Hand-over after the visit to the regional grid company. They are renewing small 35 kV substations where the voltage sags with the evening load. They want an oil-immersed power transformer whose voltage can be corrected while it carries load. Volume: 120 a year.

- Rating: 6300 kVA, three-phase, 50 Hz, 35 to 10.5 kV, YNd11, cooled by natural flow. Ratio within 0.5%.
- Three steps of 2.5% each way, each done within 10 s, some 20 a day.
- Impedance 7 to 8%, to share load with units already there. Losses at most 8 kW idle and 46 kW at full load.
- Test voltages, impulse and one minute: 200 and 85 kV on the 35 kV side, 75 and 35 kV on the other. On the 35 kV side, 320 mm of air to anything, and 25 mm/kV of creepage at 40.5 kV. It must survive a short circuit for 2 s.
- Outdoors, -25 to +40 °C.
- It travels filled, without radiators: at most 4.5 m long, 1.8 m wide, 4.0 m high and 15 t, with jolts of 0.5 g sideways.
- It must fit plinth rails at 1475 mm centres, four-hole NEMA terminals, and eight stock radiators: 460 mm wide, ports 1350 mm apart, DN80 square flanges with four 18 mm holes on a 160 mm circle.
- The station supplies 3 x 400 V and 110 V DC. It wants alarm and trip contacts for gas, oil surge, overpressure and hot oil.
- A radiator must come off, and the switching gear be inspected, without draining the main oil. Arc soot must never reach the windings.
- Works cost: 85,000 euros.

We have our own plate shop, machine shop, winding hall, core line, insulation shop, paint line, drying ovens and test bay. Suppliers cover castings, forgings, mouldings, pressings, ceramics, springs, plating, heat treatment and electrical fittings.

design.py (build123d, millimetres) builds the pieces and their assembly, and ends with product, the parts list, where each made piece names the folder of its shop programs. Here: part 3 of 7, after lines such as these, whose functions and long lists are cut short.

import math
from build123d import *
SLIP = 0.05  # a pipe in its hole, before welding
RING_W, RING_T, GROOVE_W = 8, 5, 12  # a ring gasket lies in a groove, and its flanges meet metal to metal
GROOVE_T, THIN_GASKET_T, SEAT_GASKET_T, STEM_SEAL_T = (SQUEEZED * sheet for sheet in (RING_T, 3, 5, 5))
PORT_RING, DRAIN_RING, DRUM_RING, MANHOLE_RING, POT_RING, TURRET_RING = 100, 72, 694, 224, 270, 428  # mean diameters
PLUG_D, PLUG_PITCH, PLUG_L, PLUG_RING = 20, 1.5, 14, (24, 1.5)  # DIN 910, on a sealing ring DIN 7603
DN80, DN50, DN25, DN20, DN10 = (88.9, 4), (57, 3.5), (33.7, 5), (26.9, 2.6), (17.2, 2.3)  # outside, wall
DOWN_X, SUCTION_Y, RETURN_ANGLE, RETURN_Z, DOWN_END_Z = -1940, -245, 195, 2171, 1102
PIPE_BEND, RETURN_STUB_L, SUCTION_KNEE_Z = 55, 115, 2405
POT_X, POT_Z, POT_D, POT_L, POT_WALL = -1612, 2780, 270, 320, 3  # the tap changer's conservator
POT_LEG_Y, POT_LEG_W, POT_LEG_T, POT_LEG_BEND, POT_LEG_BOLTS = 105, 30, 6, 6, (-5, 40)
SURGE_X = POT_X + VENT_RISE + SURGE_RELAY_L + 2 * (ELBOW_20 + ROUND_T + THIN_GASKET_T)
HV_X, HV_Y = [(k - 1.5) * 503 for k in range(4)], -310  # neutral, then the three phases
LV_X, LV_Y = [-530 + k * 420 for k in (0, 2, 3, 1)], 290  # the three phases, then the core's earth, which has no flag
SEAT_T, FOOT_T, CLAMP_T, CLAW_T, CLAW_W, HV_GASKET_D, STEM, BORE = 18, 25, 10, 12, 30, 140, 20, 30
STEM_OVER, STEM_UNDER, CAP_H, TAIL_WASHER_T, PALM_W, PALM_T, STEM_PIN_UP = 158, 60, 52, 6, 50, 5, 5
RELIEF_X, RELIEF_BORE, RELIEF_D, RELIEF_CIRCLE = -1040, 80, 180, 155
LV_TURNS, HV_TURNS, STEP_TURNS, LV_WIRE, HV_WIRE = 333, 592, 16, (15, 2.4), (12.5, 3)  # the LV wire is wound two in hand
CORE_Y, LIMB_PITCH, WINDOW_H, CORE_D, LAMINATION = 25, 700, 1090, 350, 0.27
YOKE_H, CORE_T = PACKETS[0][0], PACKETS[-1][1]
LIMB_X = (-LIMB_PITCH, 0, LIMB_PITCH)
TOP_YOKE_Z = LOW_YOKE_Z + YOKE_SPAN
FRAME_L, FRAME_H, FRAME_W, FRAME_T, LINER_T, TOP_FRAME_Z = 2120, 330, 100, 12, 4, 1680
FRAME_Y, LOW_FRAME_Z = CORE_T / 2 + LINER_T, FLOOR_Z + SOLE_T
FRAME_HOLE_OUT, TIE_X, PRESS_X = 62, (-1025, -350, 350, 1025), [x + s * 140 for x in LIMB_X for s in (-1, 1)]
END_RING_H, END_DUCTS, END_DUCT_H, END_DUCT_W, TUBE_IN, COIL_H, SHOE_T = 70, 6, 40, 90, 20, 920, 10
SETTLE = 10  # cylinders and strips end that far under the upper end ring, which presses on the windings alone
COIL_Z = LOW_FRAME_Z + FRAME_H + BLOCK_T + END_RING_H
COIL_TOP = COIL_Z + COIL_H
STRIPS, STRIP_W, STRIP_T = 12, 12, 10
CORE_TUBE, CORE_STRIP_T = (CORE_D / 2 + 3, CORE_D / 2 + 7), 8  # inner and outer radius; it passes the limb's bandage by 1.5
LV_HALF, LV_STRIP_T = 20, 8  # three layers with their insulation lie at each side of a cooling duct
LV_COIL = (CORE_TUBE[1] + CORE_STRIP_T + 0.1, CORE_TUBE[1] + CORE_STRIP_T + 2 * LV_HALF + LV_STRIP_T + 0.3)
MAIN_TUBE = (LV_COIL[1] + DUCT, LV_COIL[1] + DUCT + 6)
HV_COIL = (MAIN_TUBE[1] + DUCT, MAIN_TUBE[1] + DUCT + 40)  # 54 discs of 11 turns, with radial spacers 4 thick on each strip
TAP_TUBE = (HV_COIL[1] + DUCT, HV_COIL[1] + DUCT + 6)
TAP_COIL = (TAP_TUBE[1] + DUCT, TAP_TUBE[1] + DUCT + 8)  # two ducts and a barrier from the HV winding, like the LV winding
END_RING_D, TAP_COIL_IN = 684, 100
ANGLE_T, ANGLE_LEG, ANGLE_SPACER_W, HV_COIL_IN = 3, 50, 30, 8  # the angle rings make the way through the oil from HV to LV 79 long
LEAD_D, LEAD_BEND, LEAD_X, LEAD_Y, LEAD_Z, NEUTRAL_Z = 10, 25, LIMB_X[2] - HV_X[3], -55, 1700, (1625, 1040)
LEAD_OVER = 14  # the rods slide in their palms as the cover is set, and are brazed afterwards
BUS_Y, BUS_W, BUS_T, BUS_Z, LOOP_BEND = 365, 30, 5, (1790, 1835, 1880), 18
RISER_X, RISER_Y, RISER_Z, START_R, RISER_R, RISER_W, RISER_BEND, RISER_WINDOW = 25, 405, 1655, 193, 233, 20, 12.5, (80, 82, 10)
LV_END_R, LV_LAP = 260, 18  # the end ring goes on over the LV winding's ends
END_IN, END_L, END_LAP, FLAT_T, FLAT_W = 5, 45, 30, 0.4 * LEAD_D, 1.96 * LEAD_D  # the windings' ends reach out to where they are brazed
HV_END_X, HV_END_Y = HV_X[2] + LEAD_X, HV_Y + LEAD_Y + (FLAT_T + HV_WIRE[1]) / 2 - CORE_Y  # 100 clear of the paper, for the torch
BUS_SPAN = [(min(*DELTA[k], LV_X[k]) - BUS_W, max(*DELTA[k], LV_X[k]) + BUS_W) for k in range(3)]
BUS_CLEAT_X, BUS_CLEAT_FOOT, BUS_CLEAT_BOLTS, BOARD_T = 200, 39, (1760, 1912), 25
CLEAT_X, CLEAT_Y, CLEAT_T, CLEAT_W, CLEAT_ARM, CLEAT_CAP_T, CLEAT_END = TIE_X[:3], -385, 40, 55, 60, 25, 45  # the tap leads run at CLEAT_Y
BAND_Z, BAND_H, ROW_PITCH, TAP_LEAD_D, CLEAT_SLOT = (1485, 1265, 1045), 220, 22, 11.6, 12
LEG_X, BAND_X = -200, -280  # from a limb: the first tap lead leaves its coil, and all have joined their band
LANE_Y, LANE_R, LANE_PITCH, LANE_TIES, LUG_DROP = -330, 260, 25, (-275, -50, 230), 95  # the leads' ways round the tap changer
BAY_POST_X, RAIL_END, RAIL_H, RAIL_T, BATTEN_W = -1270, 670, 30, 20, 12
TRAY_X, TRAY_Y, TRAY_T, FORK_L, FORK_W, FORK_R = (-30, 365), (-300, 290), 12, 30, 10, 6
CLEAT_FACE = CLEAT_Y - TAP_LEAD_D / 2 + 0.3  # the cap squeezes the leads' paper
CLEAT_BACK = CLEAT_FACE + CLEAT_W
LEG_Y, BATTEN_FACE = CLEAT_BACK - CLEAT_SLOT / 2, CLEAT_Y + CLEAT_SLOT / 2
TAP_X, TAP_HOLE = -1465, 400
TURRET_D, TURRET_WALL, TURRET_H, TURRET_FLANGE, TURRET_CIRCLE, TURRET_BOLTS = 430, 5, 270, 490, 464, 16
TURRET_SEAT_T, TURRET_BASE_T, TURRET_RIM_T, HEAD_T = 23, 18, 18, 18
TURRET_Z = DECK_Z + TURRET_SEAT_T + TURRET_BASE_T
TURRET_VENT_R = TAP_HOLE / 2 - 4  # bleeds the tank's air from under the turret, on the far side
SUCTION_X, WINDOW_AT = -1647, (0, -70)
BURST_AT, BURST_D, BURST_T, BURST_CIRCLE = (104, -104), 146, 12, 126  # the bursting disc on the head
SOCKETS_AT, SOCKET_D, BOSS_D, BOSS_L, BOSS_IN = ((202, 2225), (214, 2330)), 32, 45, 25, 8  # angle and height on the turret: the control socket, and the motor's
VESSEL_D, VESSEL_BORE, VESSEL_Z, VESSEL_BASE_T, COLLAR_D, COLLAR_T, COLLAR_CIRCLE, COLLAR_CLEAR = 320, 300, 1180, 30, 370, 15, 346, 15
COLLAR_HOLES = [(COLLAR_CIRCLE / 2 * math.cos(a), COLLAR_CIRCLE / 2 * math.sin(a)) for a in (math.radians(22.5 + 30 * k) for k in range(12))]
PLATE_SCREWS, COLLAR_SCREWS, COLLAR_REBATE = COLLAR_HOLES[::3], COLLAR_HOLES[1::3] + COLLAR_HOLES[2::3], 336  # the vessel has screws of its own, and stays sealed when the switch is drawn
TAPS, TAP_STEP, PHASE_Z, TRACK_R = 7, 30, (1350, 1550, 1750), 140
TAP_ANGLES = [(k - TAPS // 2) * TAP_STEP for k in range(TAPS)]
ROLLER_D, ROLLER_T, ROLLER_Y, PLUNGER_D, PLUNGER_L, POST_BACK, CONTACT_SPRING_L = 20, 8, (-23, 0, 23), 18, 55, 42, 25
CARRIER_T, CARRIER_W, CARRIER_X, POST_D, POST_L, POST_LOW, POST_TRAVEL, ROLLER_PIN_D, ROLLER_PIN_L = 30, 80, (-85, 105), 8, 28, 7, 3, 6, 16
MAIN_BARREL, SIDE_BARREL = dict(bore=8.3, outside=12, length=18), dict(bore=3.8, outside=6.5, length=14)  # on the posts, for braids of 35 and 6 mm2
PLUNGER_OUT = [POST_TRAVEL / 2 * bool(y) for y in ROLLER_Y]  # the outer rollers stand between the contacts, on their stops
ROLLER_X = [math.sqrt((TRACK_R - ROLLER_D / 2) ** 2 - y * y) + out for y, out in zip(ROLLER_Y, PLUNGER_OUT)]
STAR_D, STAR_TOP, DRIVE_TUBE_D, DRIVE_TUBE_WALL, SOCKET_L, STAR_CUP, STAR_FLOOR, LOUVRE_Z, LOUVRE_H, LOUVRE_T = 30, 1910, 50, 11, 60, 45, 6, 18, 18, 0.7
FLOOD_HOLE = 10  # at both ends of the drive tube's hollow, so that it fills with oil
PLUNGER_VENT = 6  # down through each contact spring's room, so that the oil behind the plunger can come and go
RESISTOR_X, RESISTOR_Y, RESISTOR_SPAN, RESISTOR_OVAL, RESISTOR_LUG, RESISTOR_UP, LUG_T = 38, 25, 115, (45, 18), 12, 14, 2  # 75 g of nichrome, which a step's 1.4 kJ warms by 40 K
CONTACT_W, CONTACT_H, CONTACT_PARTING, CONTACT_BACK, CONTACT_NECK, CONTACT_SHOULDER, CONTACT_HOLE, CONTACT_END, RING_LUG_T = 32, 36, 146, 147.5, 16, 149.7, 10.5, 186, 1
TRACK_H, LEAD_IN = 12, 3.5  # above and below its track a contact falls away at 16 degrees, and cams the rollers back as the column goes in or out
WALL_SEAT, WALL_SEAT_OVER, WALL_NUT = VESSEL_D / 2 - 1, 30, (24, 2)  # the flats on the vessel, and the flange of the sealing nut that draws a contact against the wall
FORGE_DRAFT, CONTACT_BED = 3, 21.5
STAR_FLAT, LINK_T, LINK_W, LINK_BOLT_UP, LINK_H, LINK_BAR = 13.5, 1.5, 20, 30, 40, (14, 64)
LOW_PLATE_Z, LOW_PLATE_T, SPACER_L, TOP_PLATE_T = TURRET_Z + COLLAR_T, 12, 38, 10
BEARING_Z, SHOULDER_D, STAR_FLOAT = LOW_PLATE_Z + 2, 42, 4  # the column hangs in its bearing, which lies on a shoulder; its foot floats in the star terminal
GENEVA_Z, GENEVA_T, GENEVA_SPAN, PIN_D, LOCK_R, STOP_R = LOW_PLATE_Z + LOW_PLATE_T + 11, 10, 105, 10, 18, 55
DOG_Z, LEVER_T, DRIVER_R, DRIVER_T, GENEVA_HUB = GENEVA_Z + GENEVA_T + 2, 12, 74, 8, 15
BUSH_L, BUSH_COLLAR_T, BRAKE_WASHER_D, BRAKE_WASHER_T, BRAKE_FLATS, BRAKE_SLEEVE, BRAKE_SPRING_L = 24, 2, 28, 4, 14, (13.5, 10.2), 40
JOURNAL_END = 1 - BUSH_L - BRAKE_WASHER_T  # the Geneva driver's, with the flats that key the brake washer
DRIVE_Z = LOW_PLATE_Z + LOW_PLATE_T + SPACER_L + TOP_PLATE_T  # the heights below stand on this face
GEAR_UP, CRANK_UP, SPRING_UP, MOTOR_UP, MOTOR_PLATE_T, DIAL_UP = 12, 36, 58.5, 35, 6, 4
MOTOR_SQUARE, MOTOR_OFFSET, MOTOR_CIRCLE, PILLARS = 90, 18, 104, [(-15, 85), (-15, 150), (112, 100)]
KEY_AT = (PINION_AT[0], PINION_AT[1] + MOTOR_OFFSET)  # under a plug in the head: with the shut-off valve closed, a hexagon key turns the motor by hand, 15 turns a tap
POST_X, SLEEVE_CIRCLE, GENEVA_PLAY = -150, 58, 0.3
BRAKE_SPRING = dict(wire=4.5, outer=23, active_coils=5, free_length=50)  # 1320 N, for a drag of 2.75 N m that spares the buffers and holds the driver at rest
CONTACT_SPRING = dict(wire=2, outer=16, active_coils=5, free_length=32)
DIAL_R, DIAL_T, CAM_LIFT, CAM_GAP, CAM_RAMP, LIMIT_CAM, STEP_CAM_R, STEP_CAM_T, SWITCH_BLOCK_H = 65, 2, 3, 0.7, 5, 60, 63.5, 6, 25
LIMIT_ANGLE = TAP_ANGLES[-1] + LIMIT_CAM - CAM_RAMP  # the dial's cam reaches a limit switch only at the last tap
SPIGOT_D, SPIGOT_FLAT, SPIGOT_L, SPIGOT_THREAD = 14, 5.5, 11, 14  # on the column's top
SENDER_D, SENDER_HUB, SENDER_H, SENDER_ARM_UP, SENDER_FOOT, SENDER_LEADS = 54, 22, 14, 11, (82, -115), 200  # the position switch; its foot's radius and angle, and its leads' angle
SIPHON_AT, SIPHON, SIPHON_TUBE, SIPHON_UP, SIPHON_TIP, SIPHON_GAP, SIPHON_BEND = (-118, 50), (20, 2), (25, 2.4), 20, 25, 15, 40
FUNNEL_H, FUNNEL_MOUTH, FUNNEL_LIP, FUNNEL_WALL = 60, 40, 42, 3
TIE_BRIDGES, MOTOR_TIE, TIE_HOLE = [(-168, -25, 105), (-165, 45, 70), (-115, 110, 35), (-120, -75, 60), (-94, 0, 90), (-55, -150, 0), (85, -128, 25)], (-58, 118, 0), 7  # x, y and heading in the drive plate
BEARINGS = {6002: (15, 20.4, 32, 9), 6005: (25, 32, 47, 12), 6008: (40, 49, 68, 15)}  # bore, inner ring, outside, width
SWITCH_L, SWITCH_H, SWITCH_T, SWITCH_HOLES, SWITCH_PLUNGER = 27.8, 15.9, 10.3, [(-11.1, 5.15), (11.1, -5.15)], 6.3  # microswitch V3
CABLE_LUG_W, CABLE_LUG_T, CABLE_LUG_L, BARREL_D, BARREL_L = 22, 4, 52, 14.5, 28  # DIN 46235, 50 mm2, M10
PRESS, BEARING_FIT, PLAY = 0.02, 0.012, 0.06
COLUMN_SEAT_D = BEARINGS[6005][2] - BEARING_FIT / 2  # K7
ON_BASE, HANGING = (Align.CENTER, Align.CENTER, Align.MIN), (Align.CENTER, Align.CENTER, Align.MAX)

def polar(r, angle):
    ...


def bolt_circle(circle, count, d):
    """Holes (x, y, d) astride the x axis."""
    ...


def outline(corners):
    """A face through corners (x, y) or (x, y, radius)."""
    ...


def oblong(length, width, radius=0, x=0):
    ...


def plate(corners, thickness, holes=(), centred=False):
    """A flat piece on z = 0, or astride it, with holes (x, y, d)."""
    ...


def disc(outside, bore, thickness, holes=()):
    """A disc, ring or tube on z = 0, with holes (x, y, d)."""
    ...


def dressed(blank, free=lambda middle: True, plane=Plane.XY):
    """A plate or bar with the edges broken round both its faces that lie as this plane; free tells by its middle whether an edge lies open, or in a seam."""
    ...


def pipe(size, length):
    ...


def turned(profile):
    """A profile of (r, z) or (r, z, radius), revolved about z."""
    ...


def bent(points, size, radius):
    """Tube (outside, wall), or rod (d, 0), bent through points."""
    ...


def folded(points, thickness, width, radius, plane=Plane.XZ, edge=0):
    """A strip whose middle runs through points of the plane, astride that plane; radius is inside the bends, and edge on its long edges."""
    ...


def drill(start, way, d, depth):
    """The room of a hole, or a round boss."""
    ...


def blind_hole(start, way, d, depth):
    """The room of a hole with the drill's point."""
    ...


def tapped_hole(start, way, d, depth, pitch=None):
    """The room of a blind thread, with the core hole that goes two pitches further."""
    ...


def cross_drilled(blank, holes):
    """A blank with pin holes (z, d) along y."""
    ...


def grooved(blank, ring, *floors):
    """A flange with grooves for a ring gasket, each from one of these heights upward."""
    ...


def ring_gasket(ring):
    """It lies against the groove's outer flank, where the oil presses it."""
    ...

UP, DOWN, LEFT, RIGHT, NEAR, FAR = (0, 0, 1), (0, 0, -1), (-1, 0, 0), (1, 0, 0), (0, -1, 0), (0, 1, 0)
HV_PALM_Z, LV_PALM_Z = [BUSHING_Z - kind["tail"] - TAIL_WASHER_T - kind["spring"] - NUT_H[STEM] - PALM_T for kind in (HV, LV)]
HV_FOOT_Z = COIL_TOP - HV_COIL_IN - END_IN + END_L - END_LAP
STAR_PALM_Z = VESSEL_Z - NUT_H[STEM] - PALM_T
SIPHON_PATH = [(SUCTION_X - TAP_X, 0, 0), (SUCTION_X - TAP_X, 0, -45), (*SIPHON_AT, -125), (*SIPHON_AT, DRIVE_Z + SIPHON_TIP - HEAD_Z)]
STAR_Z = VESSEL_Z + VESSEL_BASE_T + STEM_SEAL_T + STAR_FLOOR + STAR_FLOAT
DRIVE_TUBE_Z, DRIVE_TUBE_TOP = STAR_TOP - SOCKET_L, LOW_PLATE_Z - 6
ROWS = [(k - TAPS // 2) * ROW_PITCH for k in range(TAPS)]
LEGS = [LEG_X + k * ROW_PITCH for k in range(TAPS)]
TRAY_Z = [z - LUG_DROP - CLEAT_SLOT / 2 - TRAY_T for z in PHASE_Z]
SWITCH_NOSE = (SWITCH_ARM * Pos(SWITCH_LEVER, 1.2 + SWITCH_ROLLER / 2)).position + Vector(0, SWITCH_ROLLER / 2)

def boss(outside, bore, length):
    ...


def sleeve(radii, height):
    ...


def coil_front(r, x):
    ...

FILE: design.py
def ribbed_cylinder(radii, inside=0, outside=0, bare=0):
    """With strips that thick inside and outside; the outer ones leave both ends that far bare."""
    with BuildPart() as part:
        add(sleeve(radii, COIL_H + 2 * TUBE_IN - SETTLE))
        for inner, outer, end in [(radii[0] - inside, radii[0] + 1, 0)] * bool(inside) + [(radii[1] - 1, radii[1] + outside, bare)]:
            with BuildSketch(Plane.XY.offset(TUBE_IN + end)):  # the glued-on duct strips are one piece with their cylinder
                with PolarLocations((inner + outer) / 2, STRIPS):  # each oil way of an end ring lies astride a strip, and feeds the two ducts beside it
                    Rectangle(outer - inner, STRIP_W)
            extrude(amount=COIL_H - SETTLE - 2 * end)
    return part.part


def make_core_cylinder():
    return ribbed_cylinder(CORE_TUBE, outside=CORE_STRIP_T)


def make_angle_ring(play=0.1):
    """Caps the HV winding's end. Its leg slides on the main cylinder as the winding settles, and the oil passes between its spacers."""
    bore, leg, strip, edge = MAIN_TUBE[1] + play, MAIN_TUBE[1] + ANGLE_T, MAIN_TUBE[1] + STRIP_T, HV_COIL[1]
    with BuildPart() as part:
        add(turned([(bore, 0), (edge, 0), (edge, ANGLE_T), (leg, ANGLE_T, ANGLE_T), (leg, ANGLE_LEG), (bore, ANGLE_LEG)]))
        for reach, width, height in ((edge - 1, ANGLE_SPACER_W, HV_COIL_IN), (strip, STRIP_W, ANGLE_LEG)):
            with BuildSketch():
                with PolarLocations((leg - 1 + reach) / 2, STRIPS):
                    Rectangle(reach - leg + 1, width)
            extrude(amount=height)
    return part.part


def make_main_cylinder():
    with BuildPart() as part:
        add(ribbed_cylinder(MAIN_TUBE, STRIP_T, STRIP_T, ANGLE_LEG))
        with Locations((0, 0, TUBE_IN)):
            add(make_angle_ring(play=-1))  # the lower one is glued on, and one piece with it
    return part.part


def notched(blank, *heights):
    """The HV winding's ends come out at these heights."""
    with BuildPart() as part:
        add(blank)
        with Locations([(HV_END_X, coil_front(TAP_TUBE[1], HV_END_X), z) for z in heights]):
            Box(3 * LEAD_D, 90, 2 * LEAD_BEND, mode=Mode.SUBTRACT)
    return part.part


def make_tap_cylinder():
    with BuildPart() as part:
        add(ribbed_cylinder(TAP_TUBE, STRIP_T, STRIP_T))
        with Locations((0, 0, TUBE_IN)):
            add(sleeve((TAP_COIL[0] - 1, TAP_COIL[1]), TAP_COIL_IN))  # the tap winding stands on this collar
    return notched(part.part, TUBE_IN, TUBE_IN + COIL_H)


def make_tap_collar():
    """Slides on the strips, and passes the clamping force to the tap winding."""
    return notched(sleeve(TAP_COIL, TAP_COIL_IN), TAP_COIL_IN)


def make_lv_duct():
    """A ladder of strips on three paper bands, wound in after the third layer."""
    middle = sum(LV_COIL) / 2
    with BuildPart() as part:
        with BuildSketch():
            with PolarLocations(middle, STRIPS):
                Rectangle(LV_STRIP_T, STRIP_W)
        extrude(amount=COIL_H - SETTLE)
        with Locations([(0, 0, (k + 0.5) * COIL_H / 3) for k in range(3)]):
            add(sleeve((middle - LV_STRIP_T / 2 - 0.05, middle - LV_STRIP_T / 2 + 1), 30))
    return part.part


def make_lv_winding():
    """Six layers: it starts at the top inside, crosses the duct at the foot, and finishes at the top outside."""
    (inner, outer), top = LV_COIL, RISER_Z - BUS_T / 2 - LV_WIRE[1] - COIL_Z
    with BuildPart() as part:
        add([sleeve(radii, COIL_H) for radii in ((inner, inner + LV_HALF), (outer - LV_HALF, outer))])  # turns, paper and radial spacers are plain sleeves in all three windings
        with PolarLocations((inner + outer) / 2, 1, 180 / STRIPS):
            Box(LV_HALF, 2 * LV_WIRE[1], LV_WIRE[0], align=ON_BASE)
        for x, r in ((-RISER_X, START_R), (RISER_X, RISER_R)):
            add(folded([(r, COIL_H - END_IN), (r, top), (LV_END_R, top)], 2 * LV_WIRE[1], LV_WIRE[0], 6, Plane.YZ.offset(x)))
    return part.part


def winding_end(radii, z, way):
    """The wire, led out level with z and turned up (1) or down (-1)."""
    return folded([(coil_front(radii[1] - END_IN, HV_END_X), z), (HV_END_Y, z), (HV_END_Y, z + way * END_L)], HV_WIRE[1], HV_WIRE[0], 6, Plane.YZ.offset(HV_END_X))


def make_hv_winding():
    height = COIL_H - 2 * HV_COIL_IN
    with BuildPart() as part:
        add(sleeve(HV_COIL, height))
        add([winding_end(HV_COIL, z, 1) for z in (END_IN, height - END_IN)])
    return part.part


def make_tap_winding():
    """A helix of six starts, so that the ampere-turns are level on every tap. Straps join each step's top to the next one's foot, and take the tap leads."""
    height = COIL_H - 2 * TAP_COIL_IN
    with BuildPart() as part:
        add(sleeve(TAP_COIL, height))
        with BuildSketch():
            with Locations([Rot(0, 0, math.degrees(math.asin(x / (TAP_COIL[1] + HV_WIRE[1])))) * Pos(0, -TAP_COIL[1]) for x in LEGS[1:-1]]):
                Rectangle(HV_WIRE[0], 2 * HV_WIRE[1])
        extrude(amount=height)
        add(winding_end(TAP_COIL, END_IN, -1))
    return part.part


def cleat_bolts(bands):
    return [z + BAND_H / 2 for z in bands] + [bands[-1] - BAND_H / 2]


def grooved_post(corners, reliefs):
    """A board with a groove for each lead, and slots (x, y, length); x is the product's y, and y its height."""
    floors = [(CLEAT_Y + TAP_LEAD_D / 2, z + row) for z in BAND_Z for row in ROWS] + [(CLEAT_FACE + LEAD_D, NEUTRAL_Z[0])]
    with BuildPart() as part:
        with BuildSketch():
            add(outline(corners))
            for x, y, length in reliefs + [(x - CLEAT_SLOT, y, 2 * CLEAT_SLOT) for x, y in floors]:
                with Locations((x, y)):
                    SlotOverall(length, CLEAT_SLOT, mode=Mode.SUBTRACT)
        extrude(amount=CLEAT_T / 2, both=True)
        add([drill((CLEAT_FACE, z, 0), RIGHT, 10.5, CLEAT_W) for z in cleat_bolts(BAND_Z)], mode=Mode.SUBTRACT)
    return part.part


def make_cleat_post():
    """Its arms go between the frames' flanges, on a tie rod."""
    edge, tip = CORE_Y - FRAME_Y - FRAME_W - 0.2, CORE_Y - FRAME_Y - FRAME_HOLE_OUT + 25
    low, high, head = LOW_FRAME_Z + FRAME_H, TOP_FRAME_Z, LEAD_Z - LEAD_D / 2
    with BuildPart() as part:
        add(grooved_post([(CLEAT_FACE, low - FRAME_T, 30), (edge, low - FRAME_T), (edge, low), (tip, low), (tip, low + CLEAT_ARM), (CLEAT_BACK, low + CLEAT_ARM, 20),
                          (CLEAT_BACK, high - CLEAT_ARM, 8), (tip, high - CLEAT_ARM), (tip, high), (edge, high), (edge, head), (CLEAT_FACE, head, 30)],
                         [(edge + 3, low - 3, CLEAT_SLOT + 1), (edge + 3, high + 3, CLEAT_SLOT + 1)]))
        add([drill((tip - 25, z, 0), FAR, 20.5, CLEAT_ARM) for z in (low, high - CLEAT_ARM)], mode=Mode.SUBTRACT)
    return part.part


def make_bay_post():
    """On the rails' ends; the lead trays' forks slide on it as the cover is set, and are glued afterwards."""
    low, high = cleat_bolts(BAND_Z)[-1] - RAIL_H / 2, TRAY_Z[-1] + TRAY_T + CLEAT_END
    return grooved_post([(CLEAT_FACE, low), (CLEAT_BACK, low, 10), (CLEAT_BACK, high, 10), (CLEAT_FACE, high, 10)], [])


def rail(end, holes):
    """Runs behind the posts, and takes the threads of their bolts."""
    start = BAY_POST_X - CLEAT_T / 2
    return plate(oblong(end - start, RAIL_H, x=(start + end) / 2), RAIL_T, [(x, 0, 10) for x in (BAY_POST_X, *CLEAT_X) if x < end] + holes)


def make_long_rail():
    return rail(RAIL_END, [(x + LEG_X + (k - 0.5) * ROW_PITCH, 0, TIE_HOLE) for x in LIMB_X for k in range(TAPS + 1)])


def make_short_rail():
    return rail(CLEAT_X[0] + CLEAT_T / 2, [])


def make_lead_batten():
    """Halved over the long rails between two posts; x is the product's y, and y its height."""
    rails, web, back, foot = cleat_bolts(BAND_Z[1:]), BATTEN_FACE + BATTEN_W, CLEAT_BACK + RAIL_T, RAIL_H / 2 + BATTEN_W
    feet = [corner for z in rails for corner in ((web, z + foot, 5), (back, z + foot), (back, z - foot), (web, z - foot, 5))]
    with BuildPart() as part:
        with BuildSketch():
            add(outline([(BATTEN_FACE, rails[0] + foot, 10), *feet[1:-1], (BATTEN_FACE, rails[-1] - foot, 10)]))
            with Locations([(CLEAT_BACK, z) for z in rails]):
                Rectangle(RAIL_T, RAIL_H, align=(Align.MIN, Align.CENTER), mode=Mode.SUBTRACT)
                with Locations([(3, s * (RAIL_H / 2 - 3)) for s in (-1, 1)]):
                    Circle(4.5, mode=Mode.SUBTRACT)  # clears the rail's edge
        extrude(amount=BOARD_T / 2, both=True)
        add([drill((BATTEN_FACE, z + (k - TAPS / 2) * ROW_PITCH, 0), RIGHT, TIE_HOLE, back - BATTEN_FACE) for z in BAND_Z[1:] for k in range(TAPS + 1)], mode=Mode.SUBTRACT)
    return part.part


def lane(angle):
    """How far from the tap changer's axis a lead comes onto its tray."""
    return LANE_R + LANE_PITCH * angle / TAP_STEP if angle >= -TAP_STEP else polar(LANE_R, angle)[0]


def lane_ties(angle):
    """Where it is lashed to the tray: x, y and heading."""
    first, second, third = LANE_TIES
    return [(lane(angle), first, 90)] + [(lane(angle), second, 90)] * (angle >= 0) + [(third, polar(LANE_R, angle)[1], 180)] * (angle > TAP_STEP)


def tie_holes(ties, span):
    """A hole at each side of each tie; neighbours share one."""
    return sorted({(round(x + dx, 3), round(y + dy, 3), TIE_HOLE) for x, y, angle in ties for dx, dy in (polar(span / 2, angle - 90), polar(span / 2, angle + 90))})


def make_lead_tray():
    """Carries one phase's tap leads round the vessel."""
    (left, right), (near, far), post, cheek, tip = TRAY_X, TRAY_Y, BAY_POST_X - TAP_X, CLEAT_T / 2 + SLIP, CLEAT_BACK - FORK_L
    prong = [(cheek + FORK_W, near, 10), (cheek + FORK_W, tip, 3), (cheek, tip, 3), (cheek, CLEAT_BACK + FORK_R, FORK_R)]
    fork = [(post - x, y, r) for x, y, r in prong] + [(post + x, y, r) for x, y, r in prong[::-1]]
    with BuildPart() as part:
        add(plate([(left, near, 10), *fork, (right, near, 10), (right, far, 60), (left, far, 10)],
                  TRAY_T, tie_holes([tie for angle in TAP_ANGLES for tie in lane_ties(angle)], LANE_PITCH)))
        with BuildSketch():
            SlotCenterPoint((left, 0), (0, 0), VESSEL_D + 0.1)
        extrude(amount=TRAY_T, mode=Mode.SUBTRACT)
    return part.part


def make_bar_cleat():
    """Stands out from the upper frame, with a slot for each LV bar; x is the product's y, and y its height."""
    web, tip, (low, high) = CORE_Y + FRAME_Y + FRAME_T, BUS_Y + BUS_W, BUS_CLEAT_BOLTS
    foot, edge = web + BUS_CLEAT_FOOT, 16
    with BuildPart() as part:
        with BuildSketch():
            add(outline([(web, low - edge), (foot, low - edge), (foot, low + edge, 6), (tip, low + edge, 10), (tip, high - edge, 10), (foot, high - edge, 6), (foot, high + edge), (web, high + edge)]))
            with Locations([(BUS_Y, z + (BUS_T + 1) / 2) for z in BUS_Z]):
                SlotCenterToCenter(BUS_W, BUS_T + 1, mode=Mode.SUBTRACT)
        extrude(amount=BOARD_T / 2, both=True)
        add([drill((web, z, 0), RIGHT, 10.5, BUS_CLEAT_FOOT) for z in BUS_CLEAT_BOLTS], mode=Mode.SUBTRACT)
    return part.part


def cleat_cap(bands):
    bolts = [z - BAND_Z[-1] for z in cleat_bolts(bands)]
    low, high = bolts[-1] - RAIL_H / 2, bolts[0] + CLEAT_END
    return plate(oblong(high - low, CLEAT_T, x=(low + high) / 2), CLEAT_CAP_T, [(x, 0, 10.5) for x in bolts])


def make_long_cleat():
    return cleat_cap(BAND_Z)


def make_middle_cleat():
    return cleat_cap(BAND_Z[1:])


def make_short_cleat():
    return cleat_cap(BAND_Z[2:])


def make_lead_palm():
    r, w = LEAD_D / 2 + 0.05, PALM_W / 2
    return plate([(w, w, 20), (LEAD_X - 18, w, 20), (LEAD_X - 18, LEAD_Y - 12, 4), (LEAD_X - r, LEAD_Y - 12), (LEAD_X - r, LEAD_Y + r, 5), (LEAD_X + r, LEAD_Y + r, 5),
                  (LEAD_X + r, LEAD_Y - 12), (LEAD_X + 18, LEAD_Y - 12, 8), (w, -w, 20)], PALM_T, [(0, 0, STEM + 1)])


def hv_path(phase):
    """From the winding's upper end to the bushing; the origin lies at the lead's foot."""
    x, z, top = HV_X[phase + 1] + LEAD_X - LIMB_X[phase] - HV_END_X, LEAD_Z - HV_FOOT_Z, HV_PALM_Z + LEAD_OVER - HV_FOOT_Z
    return [(0, 0, 0), *[(0, 0, z), (x, 0, z)] * bool(x), (x, 0, top)]


def hv_lead(phase):
    """Its foot is hammered flat."""
    path = [(0, 0, END_LAP + 1.2 * LEAD_D), *hv_path(phase)[1:]]
    with BuildPart() as part:  # without its crepe paper
        Box(FLAT_W, FLAT_T, END_LAP, align=ON_BASE)
        with BuildSketch(Plane.XY.offset(END_LAP)):
            Rectangle(FLAT_W, FLAT_T)
        with BuildSketch(Plane.XY.offset(path[0][2])):
            Circle(LEAD_D / 2)
        loft()
        add(bent(path, (LEAD_D, 0), LEAD_BEND) if path[2:] else drill(path[0], UP, LEAD_D, math.dist(*path)))
    return part.part


def make_outer_hv_lead():
    return hv_lead(0)


def make_middle_hv_lead():
    return hv_lead(1)


def make_tap_link():
    """Joins the HV winding's lower end to the start of the tap winding."""
    return plate(oblong(RISER_W, TAP_COIL_IN - HV_COIL_IN - 2 * (END_L - END_LAP)), FLAT_T, centred=True)


def neutral_path():
    """From under the tap changer, through two cleats, to its bushing."""
    x, y, (high, low) = HV_X[0] - TAP_X, CLEAT_FACE + LEAD_D / 2 - LEAD_Y, (z - STAR_PALM_Z for z in NEUTRAL_Z)
    return [(0, 0, LEAD_OVER), (0, 0, low), (0, y, low), (0, y, high), (CLEAT_X[0] + CLEAT_T - TAP_X - LEAD_X, y, high), (x, HV_Y, high), (x, HV_Y, HV_PALM_Z + LEAD_OVER - STAR_PALM_Z)]


def make_neutral_lead():
    return bent(neutral_path(), (LEAD_D, 0), LEAD_BEND)


def riser_path(phase):
    """From the winding's end above the end ring, out under the frame, and up to its bar."""
    y, low, high = RISER_Y - CORE_Y, RISER_Z - COIL_TOP, BUS_Z[phase] + 1.5 * BUS_T - COIL_TOP
    return [(LV_END_R - LV_LAP, low), (y, low), (y, high), (BUS_Y - BUS_W / 2 - CORE_Y, high)]


def lv_riser(phase):
    return folded(riser_path(phase), BUS_T, RISER_W, RISER_BEND - BUS_T / 2, Plane.YZ)


def lv_bar(phase):
    return plate(oblong(BUS_SPAN[phase][1] - BUS_SPAN[phase][0], BUS_W), BUS_T)


def lv_link(phase):
    """A loop of foils from the bushing to the bar: it follows the cover as that is set, and puts no load on the porcelain."""
    m, drop, out = PALM_T / 2, BUS_Z[phase] + BUS_T - LV_PALM_Z, RISER_Y - LV_Y
    with BuildPart() as part:  # the foils are one solid
        add(folded([(-PALM_W / 2, m), (out, m), (out, drop + m), (BUS_Y - BUS_W / 2 - LV_Y, drop + m)], PALM_T, PALM_W, LOOP_BEND, Plane.YZ))
        Hole(10.5)
    return part.part


def make_lv_riser_a():
    return lv_riser(0)


def make_lv_riser_b():
    return lv_riser(1)


def make_lv_riser_c():
    return lv_riser(2)


def make_lv_bar_a():
    return lv_bar(0)


def make_lv_bar_b():
    return lv_bar(1)


def make_lv_bar_c():
    return lv_bar(2)


def make_lv_link_a():
    return lv_link(0)


def make_lv_link_b():
    return lv_link(1)


def make_lv_link_c():
    return lv_link(2)


def make_core_earth_strap():
    z = LV_PALM_Z + PALM_T - 1
    yoke, over, reach = TOP_YOKE_Z + YOKE_H / 2 - z, TOP_FRAME_Z + FRAME_H + 15 - z, CORE_Y - LV_Y
    with BuildPart() as part:  # its end is tucked between the yoke's sheets, and drawn lying on them
        add(folded([(20, 0.5), (-62, 0.5), (-62, over), (reach + 30, over), (reach + 30, yoke + 0.5), (reach - 10, yoke + 0.5)], 1, 36, 3, Plane.YZ))
        Hole(10.5)
    return part.part


# ---------------------------------------------------------------- pieces: tap changer head
def make_turret_seat():
    return grooved(dressed(disc(TURRET_FLANGE + 4, TAP_HOLE, TURRET_SEAT_T, bolt_circle(TURRET_CIRCLE, TURRET_BOLTS, 10))), TURRET_RING, TURRET_SEAT_T - GROOVE_T)


def make_turret_gasket():
    return ring_gasket(TURRET_RING)

def make_turret_base():
    with BuildPart() as part:
        add(dressed(disc(TURRET_FLANGE, VESSEL_D + 1, TURRET_BASE_T, bolt_circle(TURRET_CIRCLE, TURRET_BOLTS, 11))))
        add(drill((0, 0, TURRET_BASE_T), DOWN, COLLAR_REBATE, GROOVE_T), mode=Mode.SUBTRACT)  # for the vessel's gasket; the collar comes down on the metal round it
        for x, y in COLLAR_HOLES:
            add(tapped_hole((x, y, TURRET_BASE_T), DOWN, 6, 12), mode=Mode.SUBTRACT)
        seat = (0, TURRET_FLANGE / 2, TURRET_BASE_T / 2)
        add([drill(seat, NEAR, 6, 11), blind_hole(seat, NEAR, 5, TURRET_FLANGE / 2 - TURRET_VENT_R + 3), drill((0, TURRET_VENT_R, 0), UP, 4, TURRET_BASE_T / 2)], mode=Mode.SUBTRACT)
    return part.part


def make_turret_shell():
    with BuildPart() as part:
        add(pipe((TURRET_D, TURRET_WALL), TURRET_H))
        for angle, z in (*SOCKETS_AT, (RETURN_ANGLE, RETURN_Z)):
            add(drill((0, 0, z - TURRET_Z), (*polar(1, angle), 0), BOSS_D + SLIP, TURRET_D), mode=Mode.SUBTRACT)
    return part.part


def make_turret_rim():
    return grooved(dressed(disc(TURRET_FLANGE, TAP_HOLE + 8, TURRET_RIM_T, bolt_circle(TURRET_CIRCLE, TURRET_BOLTS, 11))), TURRET_RING, TURRET_RIM_T - GROOVE_T)


def make_boss():
    return boss(BOSS_D, PLUG_D, BOSS_L)


def make_socket_boss():
    return boss(BOSS_D, SOCKET_D, BOSS_L)


def make_return_stub():
    return pipe(DN20, RETURN_STUB_L)


def make_head_cover():
    ports = [(SURGE_X - TAP_X, 0, 20), (SUCTION_X - TAP_X, 0, SIPHON[0]), (*WINDOW_AT, 33), (*BURST_AT, RELIEF_BORE), (*KEY_AT, PLUG_D)]
    with BuildPart() as part:
        add(dressed(disc(TURRET_FLANGE, 0, HEAD_T, bolt_circle(TURRET_CIRCLE, TURRET_BOLTS, 11) + ports)))
        add([tapped_hole((BURST_AT[0] + x, BURST_AT[1] + y, HEAD_T), DOWN, d, 12) for x, y, d in bolt_circle(BURST_CIRCLE, 4, 8)], mode=Mode.SUBTRACT)
        for x in POT_LEG_BOLTS:
            for s in (-1, 1):
                add(tapped_hole((POT_X + x - TAP_X, s * POT_LEG_Y, HEAD_T), DOWN, 8, 12), mode=Mode.SUBTRACT)
    return part.part


def make_sight_glass():
    with BuildPart() as part:  # over the position dial
        Cylinder(16.5, 14, align=HANGING)
        with BuildSketch():
            RegularPolygon(20, 6, major_radius=False)
            Circle(13, mode=Mode.SUBTRACT)
        extrude(amount=9)
    return part.part


def make_bursting_disc():
    """A scored foil in its holder: it vents a flashover in the switch before the vessel gives way."""
    r = RELIEF_BORE / 2
    with BuildPart() as part:
        add(turned([(r, 0), (BURST_D / 2, 0), (BURST_D / 2, BURST_T, 2), (0, BURST_T), (0, BURST_T - 0.5), (r, BURST_T - 0.5)]))
        with PolarLocations(BURST_CIRCLE / 2, 4, 45):
            Hole(4.5)
    return part.part


def make_socket():
    """A feed-through: the switch's harness plugs into its inner end, and is unplugged when the switch is drawn."""
    r = SOCKET_D / 2
    return turned([(0, -BOSS_L), (r / 2, -BOSS_L), (r / 2, 12 - BOSS_L), (r - 2, 12 - BOSS_L), (r - 2, -BOSS_L), (r, -BOSS_L), (r, 0), (22, 0), (22, 6), (17, 6), (17, 10), (20, 10), (20, 26, 4), (0, 26)])  # with its screw cap on


def make_siphon_bend():
    return bent(SIPHON_PATH, SIPHON, SIPHON_BEND)  # plugs into the funnel as the head goes on


def funnel_mouth():
    """Its inside, from the rim down to the lip that seals on the bend."""
    return [(FUNNEL_MOUTH / 2, FUNNEL_H), (SIPHON[0] / 2 - 0.5, FUNNEL_LIP)]


def make_siphon_funnel():
    """Catches the bend's tip up to 10 off its place, and leans over with it."""
    bore, (rim, lip) = SIPHON_TUBE[0] / 2 + SLIP, funnel_mouth()
    return turned([(bore, 0), (bore + FUNNEL_WALL, 0), (bore + FUNNEL_WALL, FUNNEL_LIP + 4), (rim[0] + FUNNEL_WALL, FUNNEL_H), rim, lip, (lip[0], FUNNEL_LIP - 2), (bore, FUNNEL_LIP - 5)])


def make_siphon_tube():
    return pipe(SIPHON_TUBE, DRIVE_Z + SIPHON_UP - VESSEL_Z - VESSEL_BASE_T - SIPHON_GAP)  # draws the sooty oil from the vessel's foot


# ---------------------------------------------------------------- pieces: tap changer switch
BASE_PINS, BASE_PIN_HOLE = (60, 180, 300), 6.1


def vessel_blank(stock=0):
    top, r = LOW_PLATE_Z - VESSEL_Z, VESSEL_D / 2
    with BuildPart() as part:
        add(turned([(VESSEL_BORE / 2, 0), (r, 0), (r, top - COLLAR_T - stock), (COLLAR_D / 2, top - COLLAR_T - stock), (COLLAR_D / 2, top + stock), (VESSEL_BORE / 2, top + stock)]))
        with Locations([Rot(0, 0, a) * Pos(r, 0, PHASE_Z[1] - VESSEL_Z) for a in TAP_ANGLES]):
            Box(2 * (r - WALL_SEAT), 2 * WALL_NUT[0], PHASE_Z[-1] - PHASE_Z[0] + 2 * WALL_SEAT_OVER, mode=Mode.SUBTRACT)  # seats of the sealing nuts
    return part.part


def make_oil_vessel():
    with BuildPart() as part:
        add(vessel_blank())
        add([drill((x, y, LOW_PLATE_Z - VESSEL_Z), DOWN, 6.6, COLLAR_T) for x, y in COLLAR_HOLES], mode=Mode.SUBTRACT)
        add([drill((*polar(TRACK_R, a), z - VESSEL_Z), (*polar(1, a), 0), CONTACT_HOLE, 30) for z in PHASE_Z for a in TAP_ANGLES], mode=Mode.SUBTRACT)
        add([drill((*polar(TRACK_R, a), VESSEL_BASE_T / 2), (*polar(1, a), 0), BASE_PIN_HOLE, 30) for a in BASE_PINS], mode=Mode.SUBTRACT)
    return part.part


def make_vessel_gasket():
    return disc(COLLAR_REBATE, COLLAR_REBATE - 2 * RING_T, RING_T)


def make_vessel_base():
    with BuildPart() as part:
        add(disc(VESSEL_BORE - 0.1, STEM + 0.2, VESSEL_BASE_T))
        add([drill((*polar(VESSEL_D / 2 - 30, a), VESSEL_BASE_T / 2), (*polar(1, a), 0), BASE_PIN_HOLE, 30) for a in BASE_PINS], mode=Mode.SUBTRACT)
    return part.part


def make_star_terminal():
    """The star shaft's foot bearing; an M20 stem leads the current out through the vessel's base."""
    low, r, bore = -STEM_SEAL_T - VESSEL_BASE_T - 52, STEM / 2, STAR_D / 2
    seat = [(bore, LOUVRE_Z + LOUVRE_H), (bore + LOUVRE_T, LOUVRE_Z + LOUVRE_H), (bore + LOUVRE_T, LOUVRE_Z), (bore, LOUVRE_Z)]
    return turned([(0, low), (r - 1.5, low), (r, low + 1.5), (r, 0), (25, 0), (25, STAR_CUP, 3), (bore + 1, STAR_CUP), (bore, STAR_CUP - 2), *seat, (bore, STAR_FLOOR), (0, STAR_FLOOR)])


def make_contact_band():
    """Its louvres press on the star shaft."""
    with BuildPart() as part:
        add(disc(STAR_D + 2 * LOUVRE_T, STAR_D - 0.2, LOUVRE_H))
        with Locations((0, 0, LOUVRE_H / 2)):
            with PolarLocations(STAR_D / 2, 36):
                Box(4, 0.6, LOUVRE_H - 5, mode=Mode.SUBTRACT)
    return part.part


def contact_head():
    """About the vessel's axis: a track with a ramp at each of its four edges. Its back lies on the wall, which keeps it from turning."""
    w, bed = CONTACT_W / 2, CONTACT_BED / 2
    with BuildPart() as part:
        for reach in (-10, 10):
            with BuildSketch(Plane.YZ.offset(CONTACT_PARTING)):
                RectangleRounded(CONTACT_W, CONTACT_H, 3)
            extrude(amount=reach, taper=FORGE_DRAFT)
        with BuildSketch():
            add(outline([(TRACK_R - 2, 8 - w), (TRACK_R + 8, -8 - w), (VESSEL_D / 2, -8 - w), (VESSEL_D / 2, w + 8), (TRACK_R + 8, w + 8), (TRACK_R - 2, w - 8)]))
            Circle(VESSEL_BORE / 2, mode=Mode.INTERSECT)
            add(outline([(CONTACT_BACK, -bed), (CONTACT_BACK + 3, -bed - 2), (CONTACT_BACK + 3, bed + 2), (CONTACT_BACK, bed)]), mode=Mode.SUBTRACT)  # room for the neck's radius
            Circle(TRACK_R, mode=Mode.SUBTRACT)
        extrude(amount=CONTACT_H, both=True, mode=Mode.INTERSECT)
        for s in (-1, 1):
            edge, beyond = s * TRACK_H / 2, s * (CONTACT_H - TRACK_H / 2)
            add(Rot(0, 0, 180) * turned([(0, edge), (TRACK_R, edge), (TRACK_R + 2 * LEAD_IN, beyond), (0, beyond)]), mode=Mode.SUBTRACT)
    return part.part


def contact_neck(end):
    """Its forged profile, from inside the head."""
    r = CONTACT_NECK / 2
    return [(0, CONTACT_PARTING), (r + 2.5, CONTACT_PARTING), (r + 2.5, CONTACT_BACK), (r, CONTACT_BACK, 2), (r - (end - CONTACT_BACK) * math.tan(math.radians(FORGE_DRAFT)), end)]


def contact_stem():
    """M10: it goes through the vessel's wall and the sealing nut, against which a second nut draws the cable lug."""
    return Plane.YZ * turned([*contact_neck(CONTACT_SHOULDER), (5, CONTACT_SHOULDER), (5, CONTACT_END - 1), (4, CONTACT_END), (0, CONTACT_END)])


def make_fixed_contact():
    with BuildPart() as part:
        add(contact_head())
        add(contact_stem())
    return part.part


def make_cable_lug():
    """The barrel points to -y, and is full of its lead's strands."""
    r, neck = BARREL_D / 2, CABLE_LUG_L - BARREL_L
    with BuildPart() as part:
        add(plate([(-CABLE_LUG_W / 2, -13), (CABLE_LUG_W / 2, -13), (CABLE_LUG_W / 2, 12, 8), (-CABLE_LUG_W / 2, 12, 8)], CABLE_LUG_T, [(0, 0, 10.5)]))
        with BuildSketch(Plane.XZ.offset(13)):
            Rectangle(CABLE_LUG_W, CABLE_LUG_T, align=(Align.CENTER, Align.MIN))
        with BuildSketch(Plane.XZ.offset(neck)):
            Circle(r, align=(Align.CENTER, Align.MIN))
        loft()
        add(drill((0, -neck, r), NEAR, BARREL_D, BARREL_L))
    return part.part


def star_rod():
    r, top = (STAR_D - PLAY) / 2, STAR_TOP - STAR_Z
    return turned([(0, 0), (r - 1.5, 0), (r, 4), (r, top - 1), (r - 1, top), (0, top)])


def make_star_shaft():
    with BuildPart() as part:
        add(star_rod())
        for z in (level + CARRIER_T / 2 - STAR_Z for level in PHASE_Z):
            with Locations((-STAR_FLAT, 0, z)):
                Box(5, STAR_D, LINK_H + 2, align=(Align.MAX, Align.CENTER, Align.MIN), mode=Mode.SUBTRACT)  # seat of the link
            add(tapped_hole((-STAR_FLAT, 0, z + LINK_BOLT_UP), RIGHT, 8, 16), mode=Mode.SUBTRACT)
    return cross_drilled(part.part, [(z - STAR_Z, 8 - PRESS) for z in (*PHASE_Z, STAR_TOP - SOCKET_L / 2)])


def drive_tube_blank():
    length, r, socket, deep = DRIVE_TUBE_TOP - DRIVE_TUBE_Z, DRIVE_TUBE_D / 2, STAR_D / 2, SOCKET_L + 1
    bore = r - DRIVE_TUBE_WALL
    return turned([(socket, 0), (r, 0), (r, length), (socket, length), (socket, length - deep), (bore, length - deep), (bore, deep), (socket, deep)])


def make_drive_tube():
    pins = [(z - SOCKET_L / 2 - DRIVE_TUBE_Z, 8) for z in (STAR_TOP, DRIVE_TUBE_TOP)]
    return cross_drilled(drive_tube_blank(), pins + [(z - DRIVE_TUBE_Z, FLOOD_HOLE) for z in (STAR_TOP + 4, DRIVE_TUBE_TOP - SOCKET_L - 4)])


def stub_blank():
    """The origin lies on the bearing's shoulder."""
    low, dial, r, seat, shaft = DRIVE_TUBE_TOP - SOCKET_L - BEARING_Z, DRIVE_Z + DIAL_UP - BEARING_Z, (STAR_D - PLAY) / 2, (25 + BEARING_FIT) / 2, (25 - PLAY) / 2
    width, spigot, top = BEARINGS[6005][3], (SPIGOT_D - PLAY) / 2, dial + SPIGOT_L + SPIGOT_THREAD
    return turned([(0, low), (r - 1, low), (r, low + 1), (r, 0), (seat, 0), (seat, width), (shaft, width + 1), (shaft, dial - 1), (shaft - 1, dial),
                   (spigot, dial), (spigot, dial + SPIGOT_L - 1), (spigot - 1, dial + SPIGOT_L), (5, dial + SPIGOT_L), (5, top - 1), (4, top), (0, top)])


def make_column_stub():
    with BuildPart() as part:
        add(stub_blank())
        with Locations((SPIGOT_FLAT, 0, DRIVE_Z + DIAL_UP - BEARING_Z)):
            Box(SPIGOT_D, SPIGOT_D, SPIGOT_L, align=(Align.MIN, Align.CENTER, Align.MIN), mode=Mode.SUBTRACT)  # the flat keys the dial and the position switch
    return cross_drilled(part.part, [(DRIVE_TUBE_TOP - SOCKET_L / 2 - BEARING_Z, 8 - PRESS), (DOG_Z + LEVER_T / 2 - BEARING_Z, 6 - PRESS)])


def make_contact_carrier():
    with BuildPart() as part:
        add(plate(oblong(CARRIER_X[1] - CARRIER_X[0], CARRIER_W, 4, sum(CARRIER_X) / 2), CARRIER_T, [(0, 0, STAR_D)], centred=True))
        for x, y, out in zip(ROLLER_X, ROLLER_Y, PLUNGER_OUT):
            add(drill((x - PLUNGER_L - CONTACT_SPRING_L, y, 0), RIGHT, PLUNGER_D, 80), mode=Mode.SUBTRACT)
            with BuildSketch():
                with Locations((x - POST_BACK - out, y)):
                    SlotOverall(POST_D + 2 * PRESS + POST_TRAVEL, POST_D + 0.2)  # the post limits the plunger's travel
            extrude(amount=CARRIER_T, mode=Mode.SUBTRACT)
            with Locations((x - PLUNGER_L - CONTACT_SPRING_L / 2, y)):
                Hole(PLUNGER_VENT / 2)
        add([tapped_hole((x, s * RESISTOR_Y, CARRIER_T / 2), DOWN, 5, 17) for x in (RESISTOR_X, RESISTOR_X - RESISTOR_SPAN) for s in (-1, 1)], mode=Mode.SUBTRACT)
    return cross_drilled(part.part, [(0, 8)])


def plunger_blank():
    """The origin lies on the roller's axis."""
    r = (PLUNGER_D - 0.1) / 2
    return Plane.YZ * turned([(0, -PLUNGER_L), (r - 0.5, -PLUNGER_L), (r, 0.5 - PLUNGER_L), (r, 5), (r - 1, 6), (0, 6)])


def make_contact_plunger():
    with BuildPart() as part:
        add(plunger_blank())
        Box(ROLLER_D + 3, PLUNGER_D, ROLLER_T + 0.2, mode=Mode.SUBTRACT)
        Hole(ROLLER_PIN_D / 2)
        with Locations((-POST_BACK, 0, 0)):
            Hole(POST_D / 2)
    return part.part


def make_contact_roller():
    bore = (ROLLER_PIN_D + 0.1) / 2
    return turned([(bore, -ROLLER_T / 2), (ROLLER_D / 2, -ROLLER_T / 2, 1), (ROLLER_D / 2, ROLLER_T / 2, 1), (bore, ROLLER_T / 2)])


def press_pin(d, length):
    r = d / 2 + PRESS
    return turned([(0, 0), (r - 0.3, 0), (r, 1), (r, length), (0, length)])


def make_roller_pin():
    return press_pin(ROLLER_PIN_D, ROLLER_PIN_L)


def barrel_post(bore, outside, length):
    """Pressed into a plunger. The braid's strands are welded in the foot of its barrel, and the bell mouth is crimped on the insulation."""
    r, top = POST_D / 2 + PRESS, POST_L + length
    return turned([(0, 0), (r - 0.3, 0), (r, 1), (r, POST_L - 5), (outside / 2, POST_L - 3), (outside / 2, top), (bore / 2 + 0.5, top), (bore / 2, top - 0.5), (bore / 2, POST_L), (0, POST_L - 0.3 * bore)])


def make_contact_post():
    return barrel_post(**MAIN_BARREL)


def make_transition_post():
    return barrel_post(**SIDE_BARREL)


def coil_spring(length, wire, outer, **_):
    return disc(outer, outer - 2 * wire, length)


def make_contact_spring():
    return coil_spring(CONTACT_SPRING_L, **CONTACT_SPRING)


def make_star_link():
    """Joins both resistors to the star shaft; the origin lies on the carrier's top."""
    back, tab = RESISTOR_X - RESISTOR_SPAN, -STAR_FLAT - LINK_T / 2
    with BuildPart() as part:
        with BuildSketch(Plane.XY.offset(LUG_T)):
            with Locations((back, 0)):
                RectangleRounded(*LINK_BAR, 3)
                with GridLocations(0, 2 * RESISTOR_Y, 1, 2):
                    Circle(2.75, mode=Mode.SUBTRACT)
        extrude(amount=LINK_T)
        add(folded([(back, LUG_T + LINK_T / 2), (tab, LUG_T + LINK_T / 2), (tab, LINK_H)], LINK_T, LINK_W, LINK_T))
        add(drill((0, 0, LINK_BOLT_UP), LEFT, 9, 20), mode=Mode.SUBTRACT)
    return part.part


def make_transition_resistor():
    """Along x, with a bolted foot at each end; the origin lies under one foot's hole."""
    with BuildPart() as part:
        with BuildSketch(Plane.YZ.offset(-RESISTOR_LUG)):  # the former and its bare wire are one solid
            with Locations(((RESISTOR_OVAL[0] - RESISTOR_OVAL[1]) / 2, RESISTOR_UP)):
                SlotOverall(*RESISTOR_OVAL)
        extrude(amount=2 * RESISTOR_LUG - RESISTOR_SPAN)
        for x, s in ((0, 1), (-RESISTOR_SPAN, -1)):
            add(folded([(x + 6 * s, LUG_T / 2), (x - RESISTOR_LUG * s, LUG_T / 2), (x - RESISTOR_LUG * s, RESISTOR_UP + 6)], LUG_T, 12, LUG_T))
            with Locations((x, 0)):
                Hole(2.75)
    return part.part


# ---------------------------------------------------------------- pieces: tap changer drive
OIL_WAYS = [(-60, -110, 42), (-60, 110, 42), (40, -115, 42), (*SIPHON_AT, SIPHON_TUBE[0] + 0.2)]


def make_bearing_plate():
    """It drops over the heads of the vessel's screws."""
    holes = [(*at, 6.6) for at in PLATE_SCREWS] + [(*at, COLLAR_CLEAR) for at in COLLAR_SCREWS] + OIL_WAYS + [(GENEVA_SPAN, 0, 22), (-STOP_R, 0, PIN_D - PRESS)]
    with BuildPart() as part:
        add(disc(COLLAR_D, SHOULDER_D, LOW_PLATE_T, holes))
        add(drill((0, 0, BEARING_Z - LOW_PLATE_Z), UP, COLUMN_SEAT_D, LOW_PLATE_T), mode=Mode.SUBTRACT)
    return part.part


def make_column_sleeve():
    """Between the bearing's inner ring and the Geneva wheel; it carries the column's weight."""
    return disc(STAR_D, BEARINGS[6005][0], GENEVA_Z - BEARING_Z - BEARINGS[6005][3])


def at_cam(x, z, angle, r, sense):
    """A switch with its free roller just off a cam's base circle, and its lever trailing in that sense."""
    return Pos(x, 0, z + SWITCH_T / 2) * Rot(0, 0, angle + 90) * Pos(0, -r - CAM_GAP) * Rot(0, 90 - 90 * sense, 0) * Pos(-SWITCH_NOSE)


# on the drive plate: the step switch keeps the motor running until the wheel is home
SWITCHES = {"upper limit": at_cam(0, 0, LIMIT_ANGLE, DIAL_R, 1), "lower limit": at_cam(0, 0, -LIMIT_ANGLE, DIAL_R, -1),
            "step switch": at_cam(GENEVA_SPAN, SWITCH_BLOCK_H, -90, STEP_CAM_R, -1)}
SWITCH_SCREWS = [tuple((spot * Pos(*hole)).position)[:2] for spot in SWITCHES.values() for hole in SWITCH_HOLES]
TICK, INDEX_MARK = (DIAL_R - 13, DIAL_R - 1), (-DIAL_R - 5, -DIAL_R - 17)


def make_drive_plate():
    holes = [(*at, 6.6) for at in PLATE_SCREWS] + OIL_WAYS + [(GENEVA_SPAN, 0, 40), (POST_X, 0, 9), (*polar(*SENDER_FOOT), 5)]
    holes += [(x, y, 6) for x, y in PILLARS] + [(x, y, 3) for x, y in SWITCH_SCREWS] + [(GENEVA_SPAN + x, y, d) for x, y, d in bolt_circle(SLEEVE_CIRCLE, 4, 5)]
    holes += tie_holes(TIE_BRIDGES, 2 * TIE_HOLE)
    with BuildPart() as part:
        add(disc(COLLAR_D, 27, TOP_PLATE_T, holes))
        with Locations((0, sum(INDEX_MARK) / 2, TOP_PLATE_T)):
            Box(0.5, INDEX_MARK[0] - INDEX_MARK[1], 0.6, mode=Mode.SUBTRACT)  # the dial is read against it
    return part.part


def make_switch_block():
    return plate(oblong(33, 11), SWITCH_BLOCK_H, [(s * math.hypot(*SWITCH_HOLES[0]), 0, 3.2) for s in (-1, 1)])


def make_plate_spacer():
    return disc(18, 6.6, SPACER_L)


def make_driver_bush():
    """Both its faces are the brake, which slows a throw."""
    low = BUSH_COLLAR_T - BUSH_L
    return turned([(8, low), (10.5, low), (11 + PRESS, low + 2), (11 + PRESS, 0), (15, 0), (15, BUSH_COLLAR_T), (8, BUSH_COLLAR_T)])


def make_brake_washer():
    with BuildPart() as part:
        Cylinder(BRAKE_WASHER_D / 2, BRAKE_WASHER_T, align=ON_BASE)
        with BuildSketch():
            Circle(8.2)
            Rectangle(BRAKE_WASHER_D, BRAKE_FLATS + 0.2, mode=Mode.INTERSECT)
        extrude(amount=BRAKE_WASHER_T, mode=Mode.SUBTRACT)
    return part.part


def make_brake_sleeve():
    """The brake's bolt is tightened hard on it, which sets the spring's length."""
    return disc(*BRAKE_SLEEVE, BRAKE_SPRING_L + 1)


def make_brake_spring():
    return coil_spring(BRAKE_SPRING_L, **BRAKE_SPRING)


def driver_blank():
    """The disc is the flywheel that carries the rollers over their ramps; the origin lies under it."""
    r, low, top = 8 - PLAY / 2, JOURNAL_END, DRIVER_T + 1 + GENEVA_T
    return turned([(0, low), (r - 0.5, low), (r, low + 0.5), (r, 0), (DRIVER_R, 0), (DRIVER_R, DRIVER_T), (LOCK_R, DRIVER_T), (LOCK_R, top), (0, top)])
